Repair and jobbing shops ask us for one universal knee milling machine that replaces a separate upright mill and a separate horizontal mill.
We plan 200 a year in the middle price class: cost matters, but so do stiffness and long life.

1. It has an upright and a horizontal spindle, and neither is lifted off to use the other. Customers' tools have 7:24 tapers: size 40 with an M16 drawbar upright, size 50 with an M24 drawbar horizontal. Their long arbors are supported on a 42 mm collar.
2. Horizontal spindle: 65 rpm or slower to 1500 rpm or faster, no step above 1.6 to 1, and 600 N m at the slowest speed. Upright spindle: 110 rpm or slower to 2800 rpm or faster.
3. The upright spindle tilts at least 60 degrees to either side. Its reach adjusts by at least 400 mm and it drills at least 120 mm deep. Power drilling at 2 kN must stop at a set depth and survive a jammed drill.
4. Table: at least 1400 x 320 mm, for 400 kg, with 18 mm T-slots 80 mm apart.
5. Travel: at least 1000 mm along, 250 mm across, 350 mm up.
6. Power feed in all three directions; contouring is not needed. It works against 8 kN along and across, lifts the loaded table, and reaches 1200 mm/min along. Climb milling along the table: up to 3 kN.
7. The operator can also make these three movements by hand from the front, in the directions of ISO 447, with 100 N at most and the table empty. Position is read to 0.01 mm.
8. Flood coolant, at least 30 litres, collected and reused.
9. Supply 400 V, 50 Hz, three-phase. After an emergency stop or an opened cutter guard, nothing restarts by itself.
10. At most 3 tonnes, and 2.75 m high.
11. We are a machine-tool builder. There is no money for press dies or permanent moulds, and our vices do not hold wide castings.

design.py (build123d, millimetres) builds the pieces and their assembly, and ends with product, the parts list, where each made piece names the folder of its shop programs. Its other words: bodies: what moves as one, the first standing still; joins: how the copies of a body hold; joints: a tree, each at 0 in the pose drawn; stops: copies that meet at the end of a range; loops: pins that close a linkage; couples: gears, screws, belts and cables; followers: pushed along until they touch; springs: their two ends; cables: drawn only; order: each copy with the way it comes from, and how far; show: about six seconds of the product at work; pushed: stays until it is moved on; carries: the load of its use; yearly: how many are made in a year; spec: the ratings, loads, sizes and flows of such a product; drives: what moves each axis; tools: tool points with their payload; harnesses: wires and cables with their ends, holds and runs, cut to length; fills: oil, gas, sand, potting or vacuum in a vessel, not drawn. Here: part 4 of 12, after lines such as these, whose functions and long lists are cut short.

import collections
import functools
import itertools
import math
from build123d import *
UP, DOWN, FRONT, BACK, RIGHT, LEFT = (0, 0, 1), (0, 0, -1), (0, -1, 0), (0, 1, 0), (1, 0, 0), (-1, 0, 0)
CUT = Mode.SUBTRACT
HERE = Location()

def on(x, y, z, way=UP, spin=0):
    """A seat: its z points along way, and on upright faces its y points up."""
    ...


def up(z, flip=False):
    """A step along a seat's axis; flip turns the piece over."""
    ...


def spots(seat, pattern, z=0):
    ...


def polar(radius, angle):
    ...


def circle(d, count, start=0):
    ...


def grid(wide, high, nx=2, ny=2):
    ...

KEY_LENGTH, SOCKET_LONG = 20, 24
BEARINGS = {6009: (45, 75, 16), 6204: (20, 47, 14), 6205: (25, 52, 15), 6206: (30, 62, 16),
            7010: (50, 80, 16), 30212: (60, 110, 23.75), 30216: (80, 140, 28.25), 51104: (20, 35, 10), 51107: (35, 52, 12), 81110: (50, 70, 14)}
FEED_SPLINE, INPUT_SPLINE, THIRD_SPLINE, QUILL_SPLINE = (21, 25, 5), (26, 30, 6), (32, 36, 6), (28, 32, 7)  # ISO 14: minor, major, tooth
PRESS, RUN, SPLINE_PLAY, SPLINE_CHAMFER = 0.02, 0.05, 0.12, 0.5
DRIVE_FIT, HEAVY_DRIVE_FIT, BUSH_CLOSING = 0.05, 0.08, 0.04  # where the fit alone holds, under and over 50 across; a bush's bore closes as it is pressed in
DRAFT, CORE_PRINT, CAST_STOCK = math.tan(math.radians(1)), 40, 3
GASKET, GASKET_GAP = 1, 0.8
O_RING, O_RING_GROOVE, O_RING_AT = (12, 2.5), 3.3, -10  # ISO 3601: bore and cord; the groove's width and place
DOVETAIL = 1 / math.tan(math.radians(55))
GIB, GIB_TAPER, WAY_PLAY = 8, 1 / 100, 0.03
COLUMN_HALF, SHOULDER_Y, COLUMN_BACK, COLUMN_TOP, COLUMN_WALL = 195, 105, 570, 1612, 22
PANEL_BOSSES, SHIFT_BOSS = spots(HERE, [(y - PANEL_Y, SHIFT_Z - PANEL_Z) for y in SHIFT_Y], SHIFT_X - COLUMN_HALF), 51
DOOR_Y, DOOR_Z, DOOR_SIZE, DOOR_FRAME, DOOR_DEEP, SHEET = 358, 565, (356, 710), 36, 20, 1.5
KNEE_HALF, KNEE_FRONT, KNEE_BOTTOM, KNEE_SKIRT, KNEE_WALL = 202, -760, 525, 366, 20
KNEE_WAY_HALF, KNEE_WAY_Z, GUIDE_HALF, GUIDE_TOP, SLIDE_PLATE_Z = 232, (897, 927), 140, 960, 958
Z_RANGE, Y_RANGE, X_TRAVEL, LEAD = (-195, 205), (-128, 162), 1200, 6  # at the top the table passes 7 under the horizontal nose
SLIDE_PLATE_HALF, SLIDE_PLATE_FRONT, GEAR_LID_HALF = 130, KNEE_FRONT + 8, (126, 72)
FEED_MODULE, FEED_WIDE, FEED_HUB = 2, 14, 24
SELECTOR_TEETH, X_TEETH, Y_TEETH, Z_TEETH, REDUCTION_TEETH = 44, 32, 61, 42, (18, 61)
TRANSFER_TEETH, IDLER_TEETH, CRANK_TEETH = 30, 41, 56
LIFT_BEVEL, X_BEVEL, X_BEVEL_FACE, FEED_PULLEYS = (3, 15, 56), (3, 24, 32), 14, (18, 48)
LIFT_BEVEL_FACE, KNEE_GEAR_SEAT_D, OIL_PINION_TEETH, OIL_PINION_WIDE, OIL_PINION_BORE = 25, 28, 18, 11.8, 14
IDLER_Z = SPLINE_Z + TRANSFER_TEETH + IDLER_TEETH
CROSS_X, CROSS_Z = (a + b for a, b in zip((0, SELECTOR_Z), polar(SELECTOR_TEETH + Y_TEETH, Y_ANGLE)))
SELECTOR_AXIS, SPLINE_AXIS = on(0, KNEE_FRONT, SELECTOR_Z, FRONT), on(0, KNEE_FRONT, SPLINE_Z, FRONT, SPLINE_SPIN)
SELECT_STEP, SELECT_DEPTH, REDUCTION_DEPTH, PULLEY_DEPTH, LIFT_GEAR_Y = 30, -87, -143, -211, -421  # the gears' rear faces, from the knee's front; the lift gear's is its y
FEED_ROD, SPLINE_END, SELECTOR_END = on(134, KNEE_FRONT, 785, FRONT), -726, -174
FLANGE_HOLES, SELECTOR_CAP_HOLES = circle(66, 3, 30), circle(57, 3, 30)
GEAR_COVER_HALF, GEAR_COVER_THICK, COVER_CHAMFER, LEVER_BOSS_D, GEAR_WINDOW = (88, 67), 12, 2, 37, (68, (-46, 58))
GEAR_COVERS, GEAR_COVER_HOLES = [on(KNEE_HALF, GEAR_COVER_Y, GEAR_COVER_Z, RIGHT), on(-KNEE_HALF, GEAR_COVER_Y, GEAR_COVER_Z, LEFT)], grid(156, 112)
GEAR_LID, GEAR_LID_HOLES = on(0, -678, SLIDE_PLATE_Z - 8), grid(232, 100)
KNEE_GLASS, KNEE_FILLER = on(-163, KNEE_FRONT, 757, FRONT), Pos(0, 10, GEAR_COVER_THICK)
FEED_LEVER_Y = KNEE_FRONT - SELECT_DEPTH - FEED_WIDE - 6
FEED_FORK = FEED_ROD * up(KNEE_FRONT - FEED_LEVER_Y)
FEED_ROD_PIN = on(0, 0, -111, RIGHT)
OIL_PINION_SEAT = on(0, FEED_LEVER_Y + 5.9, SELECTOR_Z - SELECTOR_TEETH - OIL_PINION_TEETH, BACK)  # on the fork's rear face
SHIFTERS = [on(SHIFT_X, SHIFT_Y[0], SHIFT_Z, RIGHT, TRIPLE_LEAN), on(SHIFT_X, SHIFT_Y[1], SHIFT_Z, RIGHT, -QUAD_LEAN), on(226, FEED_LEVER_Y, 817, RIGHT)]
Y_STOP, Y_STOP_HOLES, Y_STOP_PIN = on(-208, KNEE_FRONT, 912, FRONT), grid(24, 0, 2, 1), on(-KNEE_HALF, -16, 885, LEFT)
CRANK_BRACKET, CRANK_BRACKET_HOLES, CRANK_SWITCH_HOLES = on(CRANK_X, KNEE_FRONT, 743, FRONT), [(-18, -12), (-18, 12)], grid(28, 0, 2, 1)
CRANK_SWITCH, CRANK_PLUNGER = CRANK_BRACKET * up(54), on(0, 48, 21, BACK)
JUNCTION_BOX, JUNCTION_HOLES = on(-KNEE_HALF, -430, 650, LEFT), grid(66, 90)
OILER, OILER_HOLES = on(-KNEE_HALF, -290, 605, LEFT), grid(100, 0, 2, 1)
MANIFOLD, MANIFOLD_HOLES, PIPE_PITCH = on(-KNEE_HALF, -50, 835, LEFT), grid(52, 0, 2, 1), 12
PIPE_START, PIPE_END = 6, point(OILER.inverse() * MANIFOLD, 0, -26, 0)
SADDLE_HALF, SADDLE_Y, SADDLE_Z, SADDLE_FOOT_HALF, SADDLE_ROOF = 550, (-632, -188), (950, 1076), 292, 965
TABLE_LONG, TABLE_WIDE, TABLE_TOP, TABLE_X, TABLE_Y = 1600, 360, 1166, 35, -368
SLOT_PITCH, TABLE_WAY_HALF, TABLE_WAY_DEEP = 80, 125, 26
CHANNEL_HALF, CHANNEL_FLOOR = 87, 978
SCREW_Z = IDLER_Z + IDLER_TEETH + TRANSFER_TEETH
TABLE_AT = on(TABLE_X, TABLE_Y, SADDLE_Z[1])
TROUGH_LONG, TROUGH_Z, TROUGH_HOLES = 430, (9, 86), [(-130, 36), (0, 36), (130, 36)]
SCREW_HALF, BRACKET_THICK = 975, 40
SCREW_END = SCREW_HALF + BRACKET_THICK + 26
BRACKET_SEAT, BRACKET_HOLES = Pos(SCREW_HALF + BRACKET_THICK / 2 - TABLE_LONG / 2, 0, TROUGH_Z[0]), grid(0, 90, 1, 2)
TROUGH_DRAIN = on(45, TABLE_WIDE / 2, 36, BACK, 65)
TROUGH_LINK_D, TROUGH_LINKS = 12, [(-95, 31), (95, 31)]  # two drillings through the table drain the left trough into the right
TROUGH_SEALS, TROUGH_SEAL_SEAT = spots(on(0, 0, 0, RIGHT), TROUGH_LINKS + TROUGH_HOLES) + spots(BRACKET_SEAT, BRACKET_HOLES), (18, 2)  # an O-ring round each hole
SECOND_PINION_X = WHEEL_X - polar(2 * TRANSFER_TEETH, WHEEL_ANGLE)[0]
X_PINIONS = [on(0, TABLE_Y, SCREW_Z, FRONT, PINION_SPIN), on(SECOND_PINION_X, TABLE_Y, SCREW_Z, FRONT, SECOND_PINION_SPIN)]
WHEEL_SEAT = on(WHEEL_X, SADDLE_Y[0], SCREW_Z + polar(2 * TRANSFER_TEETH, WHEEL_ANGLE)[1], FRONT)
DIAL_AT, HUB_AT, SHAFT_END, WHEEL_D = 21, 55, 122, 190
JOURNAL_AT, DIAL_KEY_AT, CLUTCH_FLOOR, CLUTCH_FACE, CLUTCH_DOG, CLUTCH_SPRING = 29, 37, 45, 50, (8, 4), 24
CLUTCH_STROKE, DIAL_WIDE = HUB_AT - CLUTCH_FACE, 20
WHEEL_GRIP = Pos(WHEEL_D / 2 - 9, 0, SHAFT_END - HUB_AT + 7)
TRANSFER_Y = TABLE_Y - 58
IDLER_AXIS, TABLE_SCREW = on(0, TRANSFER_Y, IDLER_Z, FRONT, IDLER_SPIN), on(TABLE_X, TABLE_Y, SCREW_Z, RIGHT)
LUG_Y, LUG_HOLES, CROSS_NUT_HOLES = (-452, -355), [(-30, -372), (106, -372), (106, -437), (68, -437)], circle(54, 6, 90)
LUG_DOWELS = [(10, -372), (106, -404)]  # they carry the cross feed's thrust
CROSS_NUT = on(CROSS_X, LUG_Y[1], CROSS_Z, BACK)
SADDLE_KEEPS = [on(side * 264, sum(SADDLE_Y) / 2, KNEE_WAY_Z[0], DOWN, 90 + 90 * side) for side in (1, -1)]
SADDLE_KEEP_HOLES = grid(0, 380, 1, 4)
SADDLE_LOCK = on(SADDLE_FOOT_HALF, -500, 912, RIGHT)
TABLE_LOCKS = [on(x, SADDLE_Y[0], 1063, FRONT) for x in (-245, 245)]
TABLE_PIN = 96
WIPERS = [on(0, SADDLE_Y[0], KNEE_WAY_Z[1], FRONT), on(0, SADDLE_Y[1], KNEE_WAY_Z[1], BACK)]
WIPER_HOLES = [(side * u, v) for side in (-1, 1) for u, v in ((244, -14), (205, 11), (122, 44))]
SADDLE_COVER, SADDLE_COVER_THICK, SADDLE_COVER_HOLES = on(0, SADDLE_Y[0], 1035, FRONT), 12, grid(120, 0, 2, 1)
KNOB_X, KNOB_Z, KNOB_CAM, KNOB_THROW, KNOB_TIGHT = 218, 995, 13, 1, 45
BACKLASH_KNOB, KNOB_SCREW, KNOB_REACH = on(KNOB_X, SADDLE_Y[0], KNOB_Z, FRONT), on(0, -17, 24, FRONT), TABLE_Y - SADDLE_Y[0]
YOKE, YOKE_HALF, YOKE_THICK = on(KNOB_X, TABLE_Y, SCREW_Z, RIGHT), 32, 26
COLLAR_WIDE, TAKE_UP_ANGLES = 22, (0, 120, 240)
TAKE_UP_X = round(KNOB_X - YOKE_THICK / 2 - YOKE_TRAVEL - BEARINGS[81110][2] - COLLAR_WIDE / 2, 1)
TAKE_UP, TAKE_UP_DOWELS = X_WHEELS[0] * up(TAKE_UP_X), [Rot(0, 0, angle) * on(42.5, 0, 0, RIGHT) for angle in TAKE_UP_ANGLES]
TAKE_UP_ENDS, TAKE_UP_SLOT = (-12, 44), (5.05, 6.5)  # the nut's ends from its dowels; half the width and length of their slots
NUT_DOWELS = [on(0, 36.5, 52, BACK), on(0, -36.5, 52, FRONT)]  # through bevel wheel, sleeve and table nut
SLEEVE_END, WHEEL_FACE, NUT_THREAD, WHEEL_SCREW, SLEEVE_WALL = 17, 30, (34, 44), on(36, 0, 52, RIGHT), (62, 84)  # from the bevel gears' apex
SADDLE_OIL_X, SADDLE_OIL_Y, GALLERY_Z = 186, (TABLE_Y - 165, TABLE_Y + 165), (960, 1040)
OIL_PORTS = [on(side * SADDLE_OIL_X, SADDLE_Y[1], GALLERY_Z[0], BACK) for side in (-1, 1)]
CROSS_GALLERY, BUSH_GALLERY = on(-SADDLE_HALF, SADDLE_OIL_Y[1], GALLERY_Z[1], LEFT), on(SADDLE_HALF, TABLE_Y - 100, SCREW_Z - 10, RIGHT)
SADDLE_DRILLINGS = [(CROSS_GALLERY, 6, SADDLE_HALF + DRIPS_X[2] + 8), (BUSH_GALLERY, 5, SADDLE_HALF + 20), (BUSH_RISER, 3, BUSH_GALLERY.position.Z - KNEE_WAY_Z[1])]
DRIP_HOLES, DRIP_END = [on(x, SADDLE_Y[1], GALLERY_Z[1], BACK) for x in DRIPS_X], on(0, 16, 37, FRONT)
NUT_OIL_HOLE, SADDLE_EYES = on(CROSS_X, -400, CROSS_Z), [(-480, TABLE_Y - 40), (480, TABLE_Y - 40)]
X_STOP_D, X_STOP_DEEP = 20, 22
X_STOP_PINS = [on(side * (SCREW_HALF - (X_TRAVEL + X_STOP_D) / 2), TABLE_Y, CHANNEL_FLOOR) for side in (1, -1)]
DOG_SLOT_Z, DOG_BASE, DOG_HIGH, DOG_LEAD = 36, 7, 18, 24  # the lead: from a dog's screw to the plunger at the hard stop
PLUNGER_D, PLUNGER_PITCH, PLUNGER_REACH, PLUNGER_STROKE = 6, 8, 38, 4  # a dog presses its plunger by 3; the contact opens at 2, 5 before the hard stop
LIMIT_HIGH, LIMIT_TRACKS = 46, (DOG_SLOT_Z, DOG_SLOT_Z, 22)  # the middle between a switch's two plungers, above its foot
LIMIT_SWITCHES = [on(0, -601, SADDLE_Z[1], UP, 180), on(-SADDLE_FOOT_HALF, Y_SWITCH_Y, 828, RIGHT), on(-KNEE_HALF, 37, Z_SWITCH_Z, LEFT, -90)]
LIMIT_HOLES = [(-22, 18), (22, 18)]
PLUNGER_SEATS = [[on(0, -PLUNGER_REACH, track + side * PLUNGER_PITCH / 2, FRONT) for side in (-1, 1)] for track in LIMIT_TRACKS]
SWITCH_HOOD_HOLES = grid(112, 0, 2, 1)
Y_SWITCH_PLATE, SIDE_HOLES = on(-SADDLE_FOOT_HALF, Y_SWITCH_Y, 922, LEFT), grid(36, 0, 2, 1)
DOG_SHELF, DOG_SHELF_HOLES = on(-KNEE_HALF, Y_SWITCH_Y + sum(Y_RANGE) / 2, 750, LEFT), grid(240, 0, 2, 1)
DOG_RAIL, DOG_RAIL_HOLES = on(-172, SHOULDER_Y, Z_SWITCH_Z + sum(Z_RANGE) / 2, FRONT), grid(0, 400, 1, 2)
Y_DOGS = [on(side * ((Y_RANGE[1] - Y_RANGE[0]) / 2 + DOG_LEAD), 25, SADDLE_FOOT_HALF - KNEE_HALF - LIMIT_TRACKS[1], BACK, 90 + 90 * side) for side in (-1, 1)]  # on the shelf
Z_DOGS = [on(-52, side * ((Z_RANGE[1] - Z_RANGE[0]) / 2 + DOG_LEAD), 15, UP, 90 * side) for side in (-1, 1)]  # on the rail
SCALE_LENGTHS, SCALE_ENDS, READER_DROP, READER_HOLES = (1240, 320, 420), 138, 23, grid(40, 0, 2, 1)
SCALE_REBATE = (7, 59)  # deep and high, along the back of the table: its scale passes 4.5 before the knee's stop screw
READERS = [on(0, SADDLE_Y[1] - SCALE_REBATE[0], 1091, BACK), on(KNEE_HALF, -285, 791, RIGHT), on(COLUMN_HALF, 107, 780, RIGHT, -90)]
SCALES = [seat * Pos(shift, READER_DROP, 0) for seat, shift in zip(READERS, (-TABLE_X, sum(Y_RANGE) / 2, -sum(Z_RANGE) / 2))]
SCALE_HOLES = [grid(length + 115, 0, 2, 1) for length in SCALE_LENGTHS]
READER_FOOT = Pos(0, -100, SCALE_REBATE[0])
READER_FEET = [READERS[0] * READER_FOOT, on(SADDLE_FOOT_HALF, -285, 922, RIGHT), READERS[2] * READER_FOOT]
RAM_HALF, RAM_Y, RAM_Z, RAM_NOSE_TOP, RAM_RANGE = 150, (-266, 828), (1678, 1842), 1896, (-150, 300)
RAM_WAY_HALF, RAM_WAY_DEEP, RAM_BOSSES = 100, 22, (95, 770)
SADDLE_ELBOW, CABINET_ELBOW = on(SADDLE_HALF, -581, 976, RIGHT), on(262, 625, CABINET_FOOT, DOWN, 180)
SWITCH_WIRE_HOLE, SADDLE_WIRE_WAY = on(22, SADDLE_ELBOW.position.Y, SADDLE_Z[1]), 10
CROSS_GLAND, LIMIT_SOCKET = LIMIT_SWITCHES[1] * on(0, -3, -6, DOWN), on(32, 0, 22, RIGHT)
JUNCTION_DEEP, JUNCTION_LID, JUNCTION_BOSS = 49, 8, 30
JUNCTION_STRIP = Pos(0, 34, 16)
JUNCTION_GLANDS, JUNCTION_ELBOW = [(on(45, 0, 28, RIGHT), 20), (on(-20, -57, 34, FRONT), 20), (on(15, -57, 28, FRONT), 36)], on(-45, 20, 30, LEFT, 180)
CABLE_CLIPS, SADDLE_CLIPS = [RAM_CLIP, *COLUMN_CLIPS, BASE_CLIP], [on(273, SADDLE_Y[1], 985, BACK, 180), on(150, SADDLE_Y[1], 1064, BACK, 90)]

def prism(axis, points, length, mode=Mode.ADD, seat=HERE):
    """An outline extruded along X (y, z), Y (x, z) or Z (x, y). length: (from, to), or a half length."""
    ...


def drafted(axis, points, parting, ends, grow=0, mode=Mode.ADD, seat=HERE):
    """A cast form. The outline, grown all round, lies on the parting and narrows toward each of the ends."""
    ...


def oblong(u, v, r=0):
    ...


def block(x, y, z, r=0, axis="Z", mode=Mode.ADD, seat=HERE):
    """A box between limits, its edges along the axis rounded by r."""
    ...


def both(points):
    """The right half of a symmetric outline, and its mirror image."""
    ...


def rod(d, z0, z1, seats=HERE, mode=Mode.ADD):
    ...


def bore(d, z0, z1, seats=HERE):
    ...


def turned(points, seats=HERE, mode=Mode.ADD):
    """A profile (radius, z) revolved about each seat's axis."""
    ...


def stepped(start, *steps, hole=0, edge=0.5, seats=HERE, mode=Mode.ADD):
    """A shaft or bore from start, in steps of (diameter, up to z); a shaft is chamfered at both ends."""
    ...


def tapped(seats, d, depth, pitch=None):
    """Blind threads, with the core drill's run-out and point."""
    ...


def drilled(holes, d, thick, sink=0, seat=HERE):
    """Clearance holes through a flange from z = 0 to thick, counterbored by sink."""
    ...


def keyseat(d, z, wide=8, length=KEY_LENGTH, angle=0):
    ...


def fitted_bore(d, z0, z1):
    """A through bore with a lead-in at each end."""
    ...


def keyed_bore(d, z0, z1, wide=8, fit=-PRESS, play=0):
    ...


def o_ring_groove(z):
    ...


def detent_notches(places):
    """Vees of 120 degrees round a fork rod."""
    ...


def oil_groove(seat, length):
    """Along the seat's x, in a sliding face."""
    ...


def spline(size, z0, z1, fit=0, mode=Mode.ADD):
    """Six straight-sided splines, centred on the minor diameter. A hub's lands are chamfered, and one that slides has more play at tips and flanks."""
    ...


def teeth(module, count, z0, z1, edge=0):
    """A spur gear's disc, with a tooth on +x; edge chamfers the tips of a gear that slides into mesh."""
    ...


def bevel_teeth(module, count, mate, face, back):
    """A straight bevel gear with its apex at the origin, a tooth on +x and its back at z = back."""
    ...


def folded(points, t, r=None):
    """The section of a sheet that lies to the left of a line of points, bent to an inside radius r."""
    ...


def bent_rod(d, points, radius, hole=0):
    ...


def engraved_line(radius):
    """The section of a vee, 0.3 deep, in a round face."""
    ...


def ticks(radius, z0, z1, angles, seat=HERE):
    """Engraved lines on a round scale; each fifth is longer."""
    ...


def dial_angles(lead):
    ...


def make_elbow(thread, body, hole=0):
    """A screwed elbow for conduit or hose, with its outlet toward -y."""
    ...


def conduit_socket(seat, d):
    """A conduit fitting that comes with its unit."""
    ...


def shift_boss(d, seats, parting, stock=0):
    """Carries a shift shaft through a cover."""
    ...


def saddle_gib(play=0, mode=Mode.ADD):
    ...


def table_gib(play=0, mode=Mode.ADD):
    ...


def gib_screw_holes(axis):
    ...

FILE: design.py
def make_oil_pinion():
    """Rides on the fork, 26 deep in the bath, and wets the selector pinion in all three of its places."""
    with BuildPart() as pinion:
        teeth(FEED_MODULE, OIL_PINION_TEETH, 0, OIL_PINION_WIDE)
        fitted_bore(OIL_PINION_BORE, 0, OIL_PINION_WIDE)
    return pinion.part


def make_spline_shaft(end):
    """Both journals take a 6204."""
    with BuildPart() as shaft:
        stepped(end, (20, -6.5))
        spline(FEED_SPLINE, end + 14, -20)
    return shaft.part


def make_selector_pinion():
    with BuildPart() as pinion:
        teeth(FEED_MODULE, SELECTOR_TEETH, 0, FEED_WIDE, edge=1)
        stepped(FEED_WIDE - 1, (36, FEED_WIDE + 12), (50, FEED_WIDE + 17))
        spline(FEED_SPLINE, 0, FEED_WIDE + 17, RUN, CUT)
    return pinion.part


def make_feed_fork():
    """It slides on the rod at the origin."""
    jaws = FEED_ROD.inverse() * SELECTOR_AXIS
    with BuildPart() as fork:
        prism("Z", [(0, -24), (0, 18), (-20, 18, 10), (-32, 14, 10), (-95, 14, 10), (-112, 55, 10), (-144, 55), (-144, -46, 10), (-122, -46, 10), (-105, -18, 10), (-36, -18, 10), (-20, -24, 10)], 5.9)
        block((-18, 26), (-24, 18), 12, 3)
        block((-50, 18.1), 18.1, 6, 18.1, mode=CUT, seat=jaws)
        block((14, 26), (-24, 18), 5.05, mode=CUT)
        bore(16, -12, 12)
        bore(8, 0, 19, on(0, 0, 0, BACK))
        rod(OIL_PINION_BORE - 0.15, 0, 12, FEED_FORK.inverse() * OIL_PINION_SEAT)
        bore(8, -12, 12, FEED_FORK.inverse() * OIL_PINION_SEAT)
    return fork.part


def make_feed_rod():
    """Notched for the three feeds and the two neutrals between them; its head and a cross pin stop the fork."""
    with BuildPart() as bar:
        stepped(-172, (16 - RUN, -KNEE_WALL - 5), (22 + DRIVE_FIT, -6))
        detent_notches([KNEE_FRONT - FEED_LEVER_Y + k * SELECT_STEP / 2 for k in range(-2, 3)])
        bore(4, -9, 9, FEED_ROD_PIN)
    return bar.part


def hand_end(end):
    """The steps of a shaft from its thrust bearings outward: M20x1 for their nut, the dial hub's seat, and the journal of the wheel or crank."""
    return (25, -DIAL_AT), (20, JOURNAL_AT), (18, CLUTCH_FLOOR), (18 - RUN, end)


def make_cross_screw():
    with BuildPart() as screw:  # Tr32x6 LH, drawn plain
        stepped(-580, (32, -185), *hand_end(SHAFT_END), edge=1)
        keyseat(25, SELECT_DEPTH - SELECT_STEP + 12)
        keyseat(18, DIAL_KEY_AT, 6, 14)
        tapped(up(SHAFT_END), 8, 20)
    return screw.part


def make_crank_shaft():
    gear = KNEE_FRONT - LIFT_GEAR_Y
    with BuildPart() as shaft:
        stepped(gear - 30, (20, gear), *hand_end(HUB_AT + 34))
        keyseat(18, DIAL_KEY_AT, 6, 14)
        keyseat(25, gear + 12)
        stepped(SELECT_DEPTH + SELECT_STEP, (KNEE_GEAR_SEAT_D, -DIAL_AT - 2))  # the feed gear passes the seal's track loose
        stepped(SELECT_DEPTH + SELECT_STEP + FEED_HUB, (KNEE_GEAR_SEAT_D + 4, -DIAL_AT - 2))
        keyseat(KNEE_GEAR_SEAT_D, SELECT_DEPTH + SELECT_STEP + 12)
    return shaft.part


def make_shaft_flange():
    with BuildPart() as flange:
        stepped(-20, (47 - RUN, 0), (84, 20), edge=1)
        stepped(-20, (35, -11), (20 + RUN, 11), (35, 20), mode=CUT)
        drilled(FLANGE_HOLES, 6, 20, 7)
        prism("Z", engraved_line(42), (10, 20), CUT, Rot(0, 0, 90))  # index line
    return flange.part

def make_dial_hub():
    """Keyed to the shaft. It carries the dial, and three slots in its face take the dog of the handwheel or crank."""
    with BuildPart() as hub:
        stepped(DIAL_AT, (60, DIAL_AT + 3), (50 - RUN, 38), (46.4, 40), (48, CLUTCH_FLOOR), (44, CLUTCH_FACE))
        bore(36, DIAL_AT, JOURNAL_AT)
        bore(24, CLUTCH_FLOOR, CLUTCH_FACE)
        keyed_bore(18, JOURNAL_AT, CLUTCH_FLOOR, 6)
        for angle in (0, 60, 120):
            block(24, CLUTCH_DOG[0] / 2, (CLUTCH_FLOOR, CLUTCH_FACE), mode=CUT, seat=Rot(0, 0, angle))
    return hub.part


def make_dial(lead=LEAD):
    """Set to zero by hand, and clamped against the hub's collar by the nut."""
    with BuildPart() as dial:
        stepped(0, (74, DIAL_WIDE))
        bore(61, 0, 3)
        fitted_bore(50, 3, DIAL_WIDE)
        ticks(37, 0, 10, dial_angles(lead))
    return dial.part


def make_dial_nut():
    with BuildPart() as nut:  # M48x1; it shrouds the clutch
        stepped(DIAL_AT + DIAL_WIDE, (60, HUB_AT), hole=48)
    return nut.part


SPRING_WIRE, SPRING_OUTER, SPRING_COILS, SPRING_FREE = 1.6, 23, 4, 34


def make_clutch_spring():
    """Holds the handwheel out of mesh with 17 N, so that it rests under power feed."""
    with BuildPart() as spring:
        stepped(0, (SPRING_OUTER, CLUTCH_SPRING), hole=SPRING_OUTER - 2 * SPRING_WIRE, edge=0)
    return spring.part


def clutch_dog(d, face):
    """Stands across the end of a hub."""
    wide, high = CLUTCH_DOG
    rod(d, face - high, face)
    for side in (-1, 1):
        block(d, (side * (wide / 2 - 0.1), side * d), (face - high, face), mode=CUT)


WHEEL_HIGH = SHAFT_END - HUB_AT
WHEEL_DISH = [(15, WHEEL_HIGH - 22), (WHEEL_D / 2 - 10, WHEEL_HIGH - 12), (WHEEL_D / 2 - 10, WHEEL_HIGH - 3), (15, WHEEL_HIGH - 10)]
WHEEL_RIM = [(WHEEL_D / 2 - 17, WHEEL_HIGH - 15, 4), (WHEEL_D / 2, WHEEL_HIGH - 15, 4), (WHEEL_D / 2 - 0.5, WHEEL_HIGH + 7, 4), (WHEEL_D / 2 - 16.5, WHEEL_HIGH + 7, 3)]
WHEEL_HUB, WHEEL_PARTING = (46, 36), WHEEL_HIGH - 11
WHEEL_BOSS = [(0, WHEEL_HUB[1]), (26, WHEEL_HUB[1]), (26.4, WHEEL_PARTING), (26.2, WHEEL_HIGH - 4, 2), (19.2, WHEEL_HIGH - 4), (19, WHEEL_HIGH), (0, WHEEL_HIGH)]
WHEEL_WINDOWS = [[(120, side * 9), (8, side * 15, 8), (-30, side * 120), (120, side * 120)] for side in (-1, 1)]


def make_handwheel():
    """One spoke carries the handle, and a web opposite balances it. It runs free on its shaft until it is pushed in."""
    with BuildPart() as wheel:
        turned(WHEEL_DISH)
        for window in WHEEL_WINDOWS:
            prism("Z", window, (0, WHEEL_HIGH), CUT)
        turned(WHEEL_RIM)
        turned(WHEEL_BOSS)
        stepped(0, (WHEEL_HUB[0], WHEEL_HUB[1] + 2), edge=1)
        clutch_dog(44, 0)
        bore(24, -CLUTCH_DOG[1], CLUTCH_FLOOR + CLUTCH_SPRING - HUB_AT)
        bore(18, 0, WHEEL_HIGH)
        tapped(WHEEL_GRIP, 8, 14)
    return wheel.part


def make_grip():
    with BuildPart() as grip:
        turned([(0, -12), (4, -12), (4, 0), (7, 0), (7, 12), (10.5, 60, 60), (10, 75, 3), (0, 75)])
    return grip.part


CRANK_REACH, CRANK_OUT = 280, 165


def crank_casting():
    turned([(0, -CLUTCH_STROKE), (22, -CLUTCH_STROKE), (22, 36, 8), (13.5, 48, 8), (13.5, 88), (12, 90), (0, 90)])
    bent_rod(26, [(0, 0, 85), (0, 0, CRANK_OUT), (45, 0, CRANK_OUT)], 35)
    turned([(0, 44), (12.9, 44), (8, CRANK_REACH - 5), (0, CRANK_REACH - 5)], on(0, 0, CRANK_OUT, RIGHT))
    turned([(0, -11.5), (12, -11, 6), (12, 11, 4), (0, 11)], Pos(CRANK_REACH, 0, CRANK_OUT))


def make_knee_crank():
    with BuildPart() as crank:
        crank_casting()
        clutch_dog(44, -CLUTCH_STROKE)
        bore(18, -CLUTCH_STROKE - CLUTCH_DOG[1], 36)
        tapped(Pos(CRANK_REACH, 0, CRANK_OUT + 11), 8, 14)
    return crank.part


def make_selector_cap():
    with BuildPart() as cap:
        stepped(-6, (47 - RUN, 0), (70, 6))
        bore(38, -6, -4)
        drilled(SELECTOR_CAP_HOLES, 5, 6, 3)
    return cap.part


LEVER_BOSS = GEAR_COVERS[0].inverse() * SHIFTERS[2]


def make_gear_cover(lever):
    with BuildPart() as cover:
        block(*GEAR_COVER_HALF, (GASKET_GAP, GEAR_COVER_THICK), 5)
        chamfer(cover.edges().group_by(Axis.Z)[-1], COVER_CHAMFER)
        if lever:
            shift_boss(LEVER_BOSS_D, LEVER_BOSS, GASKET_GAP - LEVER_BOSS.position.Z)
            bore(16, -SHIFT_BOSS, 0, LEVER_BOSS)
        else:
            bore(16, -GEAR_COVER_THICK, 0, KNEE_FILLER)
        drilled(GEAR_COVER_HOLES, 6, GEAR_COVER_THICK, 6.5)
    return cover.part


def make_gear_lid():
    with BuildPart() as lid:
        block(*GEAR_LID_HALF, (0, 8), 8)
        drilled(GEAR_LID_HOLES, 6, 8, 4)
    return lid.part


def make_slide_plate():
    """The nut bracket drags it along, so that the slot in the knee stays covered."""
    with BuildPart() as plate:
        block(SLIDE_PLATE_HALF, (SLIDE_PLATE_FRONT, -152), (0, 2), 3)
        block((-48, 122), (LUG_Y[0] + Y_RANGE[0] - 4, LUG_Y[1] + 24), (0, 2), 1, mode=CUT)
    return plate.part


def make_cross_stop():
    with BuildPart() as stop:
        prism("Z", [(-23, -32), (2, -32), (2, -12, 4), (23, -12), (23, 13), (-23, 13)], (0, 14))
        drilled(Y_STOP_HOLES, 8, 14, 8)
    return stop.part


def make_crank_switch_bracket():
    with BuildPart() as bracket:
        prism("Y", folded([(-30, 0), (26, 0), (26, 54), (-22, 54)], 3), 23)
        drilled(CRANK_BRACKET_HOLES, 5, 3)
        bore(4, 51, 54, spots(HERE, CRANK_SWITCH_HOLES))
    return bracket.part


def make_crank_switch():
    with BuildPart() as switch:
        block(21, (-52, 33), (0, 42), 2, "Y")
        stepped(-16, (20, -8), seats=CRANK_PLUNGER)
        bore(12, -26, 0, CRANK_PLUNGER)
        stepped(51, (22, 62), (19, 80), seats=on(0, 0, 21, FRONT))
        rod(2, 64, 79, spots(on(0, 0, 21, FRONT), circle(18.5, 12)))  # ribs of the conduit nut
        drilled(CRANK_SWITCH_HOLES, 4, 42, 15)
    return switch.part


def make_junction_box():
    with BuildPart() as box:
        block(45, 57, (0, JUNCTION_DEEP), 3)
        add(make_elbow(20, 22, 15.5).moved(JUNCTION_ELBOW))
        block(42, 54, (3, JUNCTION_DEEP), 3, mode=CUT)
        rod(12, 0, JUNCTION_BOSS, spots(HERE, JUNCTION_HOLES))
        drilled(JUNCTION_HOLES, 5, JUNCTION_DEEP)
        block(25, 8, (-13, 0), seat=JUNCTION_STRIP)
        bore(40, 0, 3)
        bore(15.5, -4, 1, JUNCTION_ELBOW)
        for seat, d in JUNCTION_GLANDS:
            conduit_socket(seat, d)
            bore(d - 4.5, -4, SOCKET_LONG, seat)
    return box.part


def make_junction_lid():
    high = JUNCTION_DEEP + JUNCTION_LID - JUNCTION_BOSS
    with BuildPart() as lid:
        block(45, 57, (0, JUNCTION_LID - 3), 3)
        block(26, 54, (0, JUNCTION_LID - 3), 3, mode=CUT)
        block(46, 58, (JUNCTION_LID - 3, JUNCTION_LID), 3)
        rod(12, JUNCTION_BOSS - JUNCTION_DEEP, 0, spots(HERE, JUNCTION_HOLES))
        drilled(JUNCTION_HOLES, 5, high, high - 6, up(JUNCTION_LID - high))
    return lid.part


def make_oiler():
    with BuildPart() as oiler:
        block(60, 12, (0, 4), 3)
        block(38, 68, (0, 76), 8, "Y")
        block(7, (-45, 35), (76, 78), 6)  # level window
        stepped(67, (50, 74), (62, 90), edge=2, seats=on(0, 0, 40, BACK))
        bore(4, 76, 90, spots(on(0, 0, 40, BACK), circle(63, 24)))  # flutes of the filler cap
        turned([(0, 67), (24, 67), (24, 100, 14), (0, 100)], on(0, 0, 40, FRONT))
        bent_rod(8, [(-30, -78, 60), (-62, -78, 60), (-72, 60, 60)], 14)  # pump lever
        block((-36, -10), (-86, -66), (52, 68))
        drilled(OILER_HOLES, 6, 4)
        block(PIPE_PITCH + 6, (PIPE_START + 8, 68), (0, 8), mode=CUT)  # the outlets lie in a channel at the back
        bore(4, 0, 8, [on(k * PIPE_PITCH, PIPE_START, 5, BACK) for k in (-1, 0, 1)])
    return oiler.part


def make_manifold():
    ports = [on(k * PIPE_PITCH, -12, 5, FRONT) for k in (-1, 0, 1)]
    with BuildPart() as manifold:
        block(33, 12, (0, 14), 2)
        rod(9, 0, 22, ports)
        bore(4, 14, 22, ports)
        drilled(MANIFOLD_HOLES, 5, 14, 8)
    return manifold.part


def make_oil_pipe(k):
    """From the oiler's outlet k to the manifold, in the oiler's frame."""
    u = k * PIPE_PITCH
    level = (PIPE_START + PIPE_END[1]) / 2 + u
    with BuildPart() as pipe:
        bent_rod(4, [(u, PIPE_START, 5), (u, level, 5), (PIPE_END[0] + u, level, 5), (PIPE_END[0] + u, PIPE_END[1], 5)], 14, 2.4)
    return pipe.part


# ======== Saddle and table
SADDLE_POCKETS = [oblong(x, y, 15) for x, y in (((-525, -315), (-610, -478)), ((440, 525), (-610, -478)), ((-525, -315), (-263, -206)), ((315, 525), (-263, -206)))]
SADDLE_POCKET_TOP, IDLER_WINDOW = 1025, oblong(46, (LUG_Y[0] - 2, TRANSFER_Y + 24), 4)
SLEEVE_WALLS, SLEEVE_WALL_HALF = [on(0, TABLE_Y, SCREW_Z, RIGHT), on(SECOND_PINION_X, TABLE_Y, SCREW_Z, LEFT)], 50
CHEEK_X, CHEEK_TOP = (KNOB_X - 13, SECOND_PINION_X - SLEEVE_WALL[1]), KNOB_Z + 16
SADDLE_OIL_GROOVES = ([(on(0, y, SADDLE_Z[1]), (-250, 250)) for y in SADDLE_OIL_Y]
                      + [(on(side * SADDLE_OIL_X, 0, KNEE_WAY_Z[1], DOWN, -90), (-600, -198)) for side in (-1, 1)])


def make_saddle():
    way_floor, flare = SADDLE_Z[1] - TABLE_WAY_DEEP, TABLE_WAY_HALF + TABLE_WAY_DEEP * DOVETAIL
    middle = Pos(0, TABLE_Y, 0)
    with BuildPart() as saddle:
        block(SADDLE_HALF, SADDLE_Y, SADDLE_Z, 3)
        block(SADDLE_FOOT_HALF, SADDLE_Y, (KNEE_WAY_Z[0], SADDLE_Z[0]))
        block(KNEE_WAY_HALF + 1, SADDLE_Y, KNEE_WAY_Z, mode=CUT)
        block((-GUIDE_HALF - WAY_PLAY, GUIDE_HALF + 1), SADDLE_Y, (KNEE_WAY_Z[1], SADDLE_ROOF), mode=CUT)
        saddle_gib(mode=CUT)
        prism("X", both([(flare + WAY_PLAY, way_floor), (TABLE_WAY_HALF + WAY_PLAY, SADDLE_Z[1])]), SADDLE_HALF, CUT, middle)
        table_gib(mode=CUT)
        block(SADDLE_HALF, CHANNEL_HALF, (CHANNEL_FLOOR, SADDLE_Z[1]), mode=CUT, seat=middle)
        for pocket in SADDLE_POCKETS:  # hollowed from below
            drafted("Z", pocket, SADDLE_Z[0], [SADDLE_POCKET_TOP], mode=CUT)
        block(CHEEK_X, SLEEVE_WALL_HALF, (CHANNEL_FLOOR, CHEEK_TOP), seat=middle)  # two cheeks guide the thrust yoke
        block((CHEEK_X[0] - 20, CHEEK_X[1]), YOKE_HALF, (CHANNEL_FLOOR, CHEEK_TOP), 8, mode=CUT, seat=middle)
        for seat in SLEEVE_WALLS:  # bearing walls of the nut sleeve
            prism("Z", both([(SLEEVE_WALL_HALF, CHANNEL_FLOOR - SCREW_Z), (SLEEVE_WALL_HALF, SLEEVE_WALL_HALF, SLEEVE_WALL_HALF - 1)]), SLEEVE_WALL, seat=seat)
            stepped(SLEEVE_WALL[0], (80, SLEEVE_WALL[0] + BEARINGS[7010][2]), (70, SLEEVE_WALL[1]), seats=seat, mode=CUT)
        prism("Z", IDLER_WINDOW, (SADDLE_ROOF, CHANNEL_FLOOR), CUT)
        drilled(LUG_HOLES, 12, CHANNEL_FLOOR - SADDLE_ROOF, seat=up(SADDLE_ROOF))
        bore(10, SADDLE_ROOF, CHANNEL_FLOOR, spots(HERE, LUG_DOWELS))
        bore(26, 80, TABLE_Y - SADDLE_Y[0], X_PINIONS)
        stepped(-180, (25 + RUN, -140), (28, -22), (47, 0), seats=WHEEL_SEAT, mode=CUT)
        stepped(-KNOB_REACH - SLEEVE_WALL_HALF, (10, -KNOB_REACH), (16, 0), seats=BACKLASH_KNOB, mode=CUT)
        stepped(-25 - TABLE_PIN, (8.5, -31), (10, 0), seats=TABLE_LOCKS, mode=CUT)
        stepped(-60, (8.5, -31), (10, 0), seats=SADDLE_LOCK, mode=CUT)
        bore(X_STOP_D, -X_STOP_DEEP, 0, X_STOP_PINS)
        # oil ways: two galleries along y and one along x join four risers, each open to a way above and below
        bore(5, SADDLE_OIL_Y[0] - SADDLE_Y[1] - 5, 0, OIL_PORTS)
        for seat, d, long in SADDLE_DRILLINGS:
            bore(d, -long, 0, seat)
        bore(3, KNEE_WAY_Z[1], SADDLE_Z[1], spots(HERE, [(side * SADDLE_OIL_X, y) for side in (-1, 1) for y in SADDLE_OIL_Y]))
        bore(4.1, -100, 0, DRIP_HOLES)
        bore(4, 0, CHANNEL_FLOOR - CROSS_Z, NUT_OIL_HOLE)
        for groove in SADDLE_OIL_GROOVES:
            oil_groove(*groove)
        tapped(OIL_PORTS[0], 8, 11, 1)
        tapped([OIL_PORTS[1], CROSS_GALLERY, BUSH_GALLERY, *DRIP_HOLES], 8, 18)
        gib_screw_holes(0)
        gib_screw_holes(1)
        tapped([p for seat in SADDLE_KEEPS for p in spots(seat, SADDLE_KEEP_HOLES)], 12, 23)
        bore(12, SADDLE_Z[0], CHANNEL_FLOOR, spots(HERE, SADDLE_EYES))
        tapped(spots(WHEEL_SEAT, FLANGE_HOLES) + spots(Y_SWITCH_PLATE, SIDE_HOLES) + spots(READER_FEET[0], SIDE_HOLES) + spots(READER_FEET[1], SIDE_HOLES), 6, 15)
        tapped([p for seat in WIPERS for p in spots(seat, WIPER_HOLES)] + spots(SADDLE_COVER, SADDLE_COVER_HOLES) + spots(LIMIT_SWITCHES[0], LIMIT_HOLES + SWITCH_HOOD_HOLES), 5, 12)
        tapped(spots(BACKLASH_KNOB, SECTOR_HOLES), 4, 10)
        tapped(SADDLE_CLIPS, 5, 12)
        # the way of the limit switch's wires
        bore(SADDLE_WIRE_WAY, SADDLE_ELBOW.position.Z - SADDLE_Z[1] - 2, 0, SWITCH_WIRE_HOLE)
        bore(SADDLE_WIRE_WAY + 2, SWITCH_WIRE_HOLE.position.X - SADDLE_HALF - 7, 0, SADDLE_ELBOW)
        tapped(SADDLE_ELBOW, 20, 12, 1.5)
    return saddle.part


BRACKET_OUTLINE = [(-46, SADDLE_ROOF), (-46, 900, 10), (-20, 865, 10), (48, 865, 10), (62, 838, 15), (120, 838, 25), (120, SADDLE_ROOF)]
IDLER_BOSS, IDLER_SLOT = oblong(16, (LUG_Y[0], TRANSFER_Y + 22)), oblong((-60, 50), (TRANSFER_Y - FEED_WIDE - 0.2, TRANSFER_Y + 0.2), 6.5)
BRACKET_STEPS = [(oblong((30, 140), (820, 895), 8.5), -415), (oblong((-60, 46), (820, 924), 8.5), TRANSFER_Y + 0.2)]  # outline, floor
IDLER_SLOT_FLOOR = 915


def make_nut_bracket():
    """Hangs from the saddle into the knee, with the cross nut and the gears that take the table's feed off the spline shaft."""
    with BuildPart() as bracket:
        prism("Y", BRACKET_OUTLINE, LUG_Y)
        prism("Z", IDLER_BOSS, (SADDLE_ROOF, IDLER_Z + 16))
        prism("Z", IDLER_SLOT, (IDLER_SLOT_FLOOR, 990), CUT)
        for step, floor in BRACKET_STEPS:
            prism("Y", step, (LUG_Y[0], floor), CUT)
        bore(35, -500, 0, SPLINE_AXIS)
        bore(20, -22, 26, IDLER_AXIS)
        bore(44, -61, 0, CROSS_NUT)
        bore(8, 0, SADDLE_ROOF - CROSS_Z, NUT_OIL_HOLE)
        tapped(spots(CROSS_NUT, CROSS_NUT_HOLES), 6, 21)
        tapped(spots(up(SADDLE_ROOF), LUG_HOLES), 12, 25)
        bore(10, -15, 0, spots(up(SADDLE_ROOF), LUG_DOWELS))
    return bracket.part


def make_sliding_gear():
    """Its sleeve runs in the nut bracket."""
    tail = TRANSFER_Y - LUG_Y[1] - 10.1
    with BuildPart() as gear:
        teeth(FEED_MODULE, TRANSFER_TEETH, 0, FEED_WIDE)
        stepped(tail, (32 + PRESS, tail + 10), (35 - RUN, -2), (34, 1))  # with a grinding relief at the shoulder
        spline(FEED_SPLINE, tail, FEED_WIDE, RUN, CUT)
    return gear.part


def make_sliding_gear_collar():
    with BuildPart() as collar:
        stepped(-10.1, (44, -0.1), hole=32, edge=1)
    return collar.part


def make_idler_gear():
    with BuildPart() as gear:
        teeth(FEED_MODULE, IDLER_TEETH, 0, FEED_WIDE)
        fitted_bore(20 + RUN, 0, FEED_WIDE)
    return gear.part


def make_cross_nut():
    with BuildPart() as nut:  # Tr32x6 LH, drawn plain
        stepped(-60, (44 - RUN, 0), (64, 6), hole=32)
        drilled(CROSS_NUT_HOLES, 6, 6)
        bore(4, 0, 30, CROSS_NUT.inverse() * NUT_OIL_HOLE)
    return nut.part


def make_nut_sleeve():
    """Turns both nuts of the table. A lock nut on M50x1.5 at each end preloads its bearings."""
    end = SECOND_PINION_X - SLEEVE_END
    with BuildPart() as sleeve:
        stepped(SLEEVE_END, (50, end))
        stepped(SLEEVE_END, (43, NUT_THREAD[0]), (42, NUT_THREAD[1]), (43, NUT_THREAD[1] + 3), (39, SLEEVE_END + 60), (34, TAKE_UP_X + TAKE_UP_ENDS[0] - 3), (42, end), mode=CUT)
        bore(8, -18, 0, [WHEEL_SCREW, up(SECOND_PINION_X, True) * WHEEL_SCREW])
        bore(10, -22, 0, NUT_DOWELS)
        for seat in TAKE_UP_DOWELS:
            block(*TAKE_UP_SLOT, (-24, 0), 4, mode=CUT, seat=up(TAKE_UP_X) * seat)
    return sleeve.part


def make_table_nut():
    """Screwed into the sleeve on M42x1.5, which takes the thrust; two dowels take the torque."""
    with BuildPart() as nut:  # Tr32x6 LH, drawn plain
        stepped(SLEEVE_END, (43 - RUN, NUT_THREAD[0] - 3), (40, NUT_THREAD[0]), (42, NUT_THREAD[1]), (39 - RUN, SLEEVE_END + 60), hole=32)
        bore(10, -22, 0, NUT_DOWELS)
        block(22, 3, (SLEEVE_END, SLEEVE_END + 3), mode=CUT)  # for the spanner
    return nut.part


def make_take_up_nut():
    """Slides in the sleeve. Pushed toward the fixed nut, it takes the backlash out of the screw for climb milling."""
    with BuildPart() as nut:  # Tr32x6 LH, drawn plain
        stepped(TAKE_UP_ENDS[0], (42 - RUN, TAKE_UP_ENDS[1]), hole=32)
        bore(10.1, -28, 0, TAKE_UP_DOWELS)
    return nut.part


def make_thrust_collar():
    """Three dowels reach from it through the sleeve's slots into the take-up nut."""
    with BuildPart() as collar:
        stepped(-COLLAR_WIDE / 2, (84, COLLAR_WIDE / 2), hole=50 + RUN)
        bore(10, -19, 1, TAKE_UP_DOWELS)
    return collar.part


def make_yoke_bearing():
    d, outside, wide = BEARINGS[81110]
    with BuildPart() as bearing:
        stepped(0, (outside, 4), (outside - 2, wide - 4), (outside, wide), hole=d + RUN, edge=0.3)
    return bearing.part


def make_thrust_yoke():
    """Straddles the eccentric of the backlash shaft, and bears on the collar's thrust bearing."""
    floor = CHANNEL_FLOOR - SCREW_Z
    with BuildPart() as yoke:
        prism("Z", both([(YOKE_HALF - RUN, floor + WAY_PLAY), (YOKE_HALF - RUN, 34, 28)]), YOKE_THICK / 2)
        bore(50 + 2 * RUN, -YOKE_THICK, YOKE_THICK)
        block(YOKE_HALF, (floor, KNOB_Z - SCREW_Z + 8), (KNOB_CAM + RUN) / 2, mode=CUT)
    return yoke.part


def make_backlash_shaft():
    with BuildPart() as shaft:
        stepped(YOKE_HALF - KNOB_REACH, (16 - RUN, 0), (14 + PRESS, 30))
        rod(KNOB_CAM, -YOKE_HALF - KNOB_REACH, YOKE_HALF - KNOB_REACH + 1, Pos(0, KNOB_THROW, 0))
        stepped(-SLEEVE_WALL_HALF - KNOB_REACH, (10 - RUN, -KNOB_REACH))
        o_ring_groove(O_RING_AT)
    return shaft.part


@functools.cache
def make_drip_pipe():
    """Drips through a meter unit; what runs off the table screw oils the gears and the cross nut below."""
    with BuildPart() as pipe:
        bent_rod(4, [(0, 144, 0), (0, 65, 0), (0, 40, DRIP_END.position.Z), tuple(DRIP_END.position)], 14, 2.4)
    return pipe.part


def make_table_bevel_wheel():
    module, pinion, wheel = X_BEVEL
    with BuildPart() as gear:
        bevel_teeth(module, wheel, pinion, X_BEVEL_FACE, 44)
        stepped(43, (72, SLEEVE_WALL[0] - 2), (59, SLEEVE_WALL[0]))
        bore(71, 20, WHEEL_FACE)
        fitted_bore(50 - PRESS, WHEEL_FACE, SLEEVE_WALL[0])
        bore(8, -16, 1, WHEEL_SCREW)
        bore(10, -16, 1, NUT_DOWELS)
    return gear.part


def make_handwheel_shaft():
    gear = SADDLE_Y[0] - TRANSFER_Y
    with BuildPart() as shaft:
        stepped(gear, (20, gear + FEED_HUB), *hand_end(SHAFT_END))
        keyseat(20, gear + 12, 6)
        keyseat(18, DIAL_KEY_AT, 6, 14)
        tapped(up(SHAFT_END), 8, 20)
    return shaft.part


def make_wiper(t, gap):
    """Follows the knee's ways; the rubber touches them, and its steel strip stands off by gap."""
    top = GUIDE_TOP - KNEE_WAY_Z[1]
    half = [(GUIDE_HALF + gap, top + gap), (GUIDE_HALF + gap, gap), (KNEE_WAY_HALF + gap, gap), (KNEE_WAY_HALF + gap, -28), (KNEE_WAY_HALF + 22, -28), (KNEE_WAY_HALF + 22, 20), (GUIDE_HALF + 26, 20), (GUIDE_HALF + 26, top + 19)]
    with BuildPart() as wiper:
        prism("Z", both(half), (0, t))
        drilled(WIPER_HOLES, 5, t)
    return wiper.part


SECTOR_HOLES = [polar(36, 40), polar(36, 140)]


def make_backlash_knob():
    with BuildPart() as knob:
        stepped(0, (52, 2), (40, 4.15), (52, 16), (44, 50))
        bore(14, 0, 31)
        bore(6, -12, 6, KNOB_SCREW)
        block(0.75, (0, 20), (49.6, 50), 0.75, mode=CUT)  # pointer
    return knob.part


def make_knob_sector():
    """Its edge lies in the knob's groove and keeps it in."""
    with BuildPart() as sector:
        turned([(20.2, 2.05), (26.2, 2.05), (26.2, 0), (45, 0), (45, 4), (20.2, 4)])
        prism("Z", [(0, 0), polar(90, 28), (90, -60), (-90, -60), polar(90, 152)], (0, 4), CUT)
        drilled(SECTOR_HOLES, 4, 4)
    return sector.part


TABLE_POCKETS, TABLE_POCKET_Z = [oblong((x - 115, x + 115), 68, 20) for x, y in grid(1275, 0, 6, 1)], (12, 38)  # between the ribs
TABLE_HIGH = TABLE_TOP - SADDLE_Z[1]
TABLE_SECTION = both([(80, TABLE_POCKET_Z[0], 8), (80, 0.5 - TABLE_WAY_DEEP), (TABLE_WAY_HALF + (TABLE_WAY_DEEP - 0.5) * DOVETAIL, 0.5 - TABLE_WAY_DEEP), (TABLE_WAY_HALF, 0),
                      (TABLE_WIDE / 2, 0), (TABLE_WIDE / 2, TABLE_HIGH - 1), (TABLE_WIDE / 2 - 1, TABLE_HIGH)])


def make_table():
    """The origin is the middle of the sliding face."""
    top, half = TABLE_HIGH, TABLE_LONG / 2
    with BuildPart() as table:
        prism("X", TABLE_SECTION, half)
        for pocket in TABLE_POCKETS:
            drafted("Z", pocket, TABLE_POCKET_Z[0], TABLE_POCKET_Z[1:], mode=CUT)
        for k in (-1, 0, 1):  # T-slot 18, ISO 299
            prism("X", both([(9, 0), (9, -18.5), (15.5, -18.5), (15.5, -31)]), half, CUT, Pos(0, k * SLOT_PITCH, top))
        for side in (-1, 1):  # coolant gutters
            block(half, 7, (-12, 10), 4, "X", CUT, Pos(0, side * 155, top))
        prism("X", [(v, u) for u, v in both([(5, 0), (5, 7), (8.5, 7), (8.5, 14)])], half, CUT, Pos(0, -TABLE_WIDE / 2, DOG_SLOT_Z))  # slot for the dogs
        block(half, (-TABLE_WIDE / 2, 1.5 - TABLE_WIDE / 2), (49, 53), mode=CUT)
        block(half, (TABLE_WIDE / 2 - SCALE_REBATE[0], TABLE_WIDE / 2), (0, SCALE_REBATE[1]), mode=CUT)
        bore(TROUGH_LINK_D, -half, half, spots(on(0, 0, 0, RIGHT), TROUGH_LINKS))
        tapped(spots(on(half, 0, 0, RIGHT), TROUGH_HOLES) + spots(on(-half, 0, 0, LEFT), TROUGH_HOLES), 12, 24)
        tapped(spots(TABLE_AT.inverse() * SCALES[0], SCALE_HOLES[0]), 4, 12)
    return table.part


TROUGH_FLOOR, TROUGH_WALL, TROUGH_BOSS = 12, 16, 17
TROUGH_INLET = oblong(TABLE_WIDE / 2 - 14, (56, 100), 6)


def trough_casting(stock=0):
    low, high = TROUGH_Z[0] - stock, TROUGH_Z[1]
    drafted("Z", [(-stock, -TABLE_WIDE / 2), (TROUGH_LONG, -TABLE_WIDE / 2, 8), (TROUGH_LONG, TABLE_WIDE / 2, 8), (-stock, TABLE_WIDE / 2)], low, [high], DRAFT * (high - low))
    drafted("Z", oblong((TROUGH_WALL, TROUGH_LONG - 10), TABLE_WIDE / 2 - 10, 10), high, [TROUGH_Z[0] + TROUGH_FLOOR], mode=CUT)
    fillet(edges().filter_by_position(Axis.Z, TROUGH_Z[0] + TROUGH_FLOOR - 1, TROUGH_Z[0] + TROUGH_FLOOR + 1), 4)
    turned([(0, 1), (19, 1), (15, TROUGH_BOSS + stock), (0, TROUGH_BOSS + stock)], spots(BRACKET_SEAT, BRACKET_HOLES))


TROUGH_SPOT_FACES, TROUGH_SPOT_FLOOR = [oblong((TROUGH_WALL, TROUGH_WALL + 22), (y - 20, y + 20), 8) for y, z in TROUGH_HOLES], TROUGH_HOLES[0][1] - 10

def make_trough(drain):
    """Bolted to the table's end at x = 0; it catches the coolant and carries the screw's bracket."""
    with BuildPart() as trough:
        trough_casting()
        split(bisect_by=Plane.YZ)
        prism("X", TROUGH_INLET, (0, 30), CUT)
        for face in TROUGH_SPOT_FACES:
            prism("Z", face, (TROUGH_SPOT_FLOOR, TROUGH_Z[1]), CUT)
        drilled(TROUGH_HOLES, 12, TROUGH_WALL, seat=on(0, 0, 0, RIGHT))
        bore(TROUGH_LINK_D, 0, TROUGH_WALL + 3, TROUGH_SEALS[:2])
        stepped(0, TROUGH_SEAL_SEAT, seats=TROUGH_SEALS, mode=CUT)
        drilled(BRACKET_HOLES, 12, TROUGH_BOSS, seat=BRACKET_SEAT)
        if drain:
            stepped(-14, (20, 0), (36, 2), seats=TROUGH_DRAIN, mode=CUT)
    return trough.part


def make_screw_bracket():
    drop = SADDLE_Z[1] + TROUGH_Z[0] - SCREW_Z
    with BuildPart() as bracket:
        prism("X", both([(62, 0), (62, -12, 4), (50, -30, 10), (24, -drop - 32, 26)]), BRACKET_THICK / 2)
        bore(20, -BRACKET_THICK, BRACKET_THICK, on(0, 0, -drop, RIGHT))
        tapped(spots(HERE, BRACKET_HOLES), 12, 20)
    return bracket.part


def make_saddle_cover():
    with BuildPart() as cover:
        block(68, 38, (0, SADDLE_COVER_THICK), 3)
        drilled(SADDLE_COVER_HOLES, 5, SADDLE_COVER_THICK, SADDLE_COVER_THICK - 4)
    return cover.part


def make_table_screw():
    """Stretched between the brackets by an M20x1 lock nut at each end."""
    with BuildPart() as screw:  # the Tr32x6 LH thread stands at its major diameter
        stepped(-SCREW_END, (20, -SCREW_HALF), (32, SCREW_HALF), (20, SCREW_END), edge=1.5)
    return screw.part


# ======== Limit switches and scales
def make_limit_switch(axis):
    with BuildPart() as switch:
        block(32, 28, (0, LIMIT_HIGH), 3)
        bore(PLUNGER_D, -28, 0, PLUNGER_SEATS[axis])
        drilled(LIMIT_HOLES, 5, LIMIT_HIGH, 10)
        if axis == 2:
            conduit_socket(LIMIT_SOCKET, 20)
        else:
            bore(21, -10, 0, LIMIT_SWITCHES[1].inverse() * CROSS_GLAND)
    return switch.part


def make_switch_hood():
    with BuildPart() as hood:
        prism("Y", folded([(-63, 0), (-45, 0), (-45, 47), (45, 47), (45, 0), (63, 0)], 2), 28)
        drilled(SWITCH_HOOD_HOLES, 5, 2)
    return hood.part


def make_dog():
    """Its cam takes half the width, so that the two dogs of an axis, which face each other, press a plunger each."""
    with BuildPart() as dog:
        block((-36, 8), 9, (0, DOG_BASE))
        prism("Y", [(-36, DOG_BASE), (-8, DOG_BASE), (-8, DOG_HIGH - 6), (-18, DOG_HIGH), (-26, DOG_HIGH), (-36, DOG_HIGH - 6)], (0.5, 9))
        drilled([(0, 0)], 6, DOG_BASE)
    return dog.part


def make_slot_nut():
    with BuildPart() as nut:
        block(10, 8, (-13, -7))
        block(10, 4.8, (-7, -1))
        bore(6, -13, 0)
    return nut.part


def make_switch_plate():
    switch = Y_SWITCH_PLATE.inverse() * LIMIT_SWITCHES[1]
    with BuildPart() as plate:
        block(32, (-122, 16), (0, 6), 3)
        drilled(SIDE_HOLES, 6, 6)
        bore(5, -6, 0, spots(switch, LIMIT_HOLES))
        bore(20, -6, 0, Y_SWITCH_PLATE.inverse() * CROSS_GLAND)
    return plate.part


def make_dog_shelf():
    with BuildPart() as shelf:
        prism("X", folded([(-16, 0), (25, 0), (25, 88)], 4), 192)
        drilled(DOG_SHELF_HOLES, 6, 4)
        bore(6, -4, 0, Y_DOGS)
    return shelf.part


def make_dog_rail():
    with BuildPart() as rail:
        block((-66, 14), 248, (0, 15))
        drilled(DOG_RAIL_HOLES, 8, 15, 8.5)
        bore(6, -15, 0, Z_DOGS)
    return rail.part


def make_scale(k):
    with BuildPart() as housing:
        block((SCALE_LENGTHS[k] + SCALE_ENDS) / 2, 14, (0, 18), 1.5, "X")
        drilled(SCALE_HOLES[k], 4, 18)
    return housing.part


def make_scale_cover(k):
    with BuildPart() as cover:
        prism("X", folded([(-12, 18), (17, 18), (17, 1)], SHEET), (SCALE_LENGTHS[k] + SCALE_ENDS) / 2 + 4)
        drilled(SCALE_HOLES[k], 4, 20)
    return cover.part


def make_reader():
    with BuildPart() as head:
        block(28, 8, (2, 18), 1.5)
        block(12, (8, 8.95), (8, 12))
        bore(4, 4, 18, spots(HERE, READER_HOLES))
    return head.part


@functools.cache
def make_reader_arm():
    """Stands on its foot at the origin, and reaches over the reading head."""
    head = READER_FOOT.inverse() * up(18)
    with BuildPart() as arm:
        reach, high = head.position.Y, head.position.Z
        prism("X", [(-12, 0), (12, 0), (12, high), (reach + 7, high), (reach + 7, high + 5), (-12, high + 5)], 28)
        drilled(SIDE_HOLES, 6, high + 5, high - 1)
        drilled(READER_HOLES, 4, 5, 2, head)
    return arm.part


def make_reader_hanger():
    head = (READER_FEET[1].inverse() * READERS[1]) * up(18)
    with BuildPart() as hanger:
        low, inner = head.position.Y, head.position.Z
        prism("X", folded([(low + 7, inner + 3), (low - 22, inner + 3), (low - 22, 0), (16, 0)], 3), 28)
        drilled(SIDE_HOLES, 6, 3)
        drilled(READER_HOLES, 4, 3, seat=head)
        bore(9, 0, 3, spots(Pos(0, low, 0), READER_HOLES))  # for the key
    return hanger.part


# ======== Turret and ram
def ram_way(length, play=0.0, gib=0, mode=Mode.ADD):
    deep = RAM_WAY_DEEP + (2 if play else 0)
    top, foot = RAM_WAY_HALF + play, RAM_WAY_HALF + play + deep * DOVETAIL
    prism("Y", [(-top, RAM_Z[0]), (-foot, RAM_Z[0] - deep), (foot + gib, RAM_Z[0] - deep), (top + gib, RAM_Z[0])], length, mode)


TURRET_SLIDE = oblong(RAM_HALF, (0, COLUMN_BACK), 4)
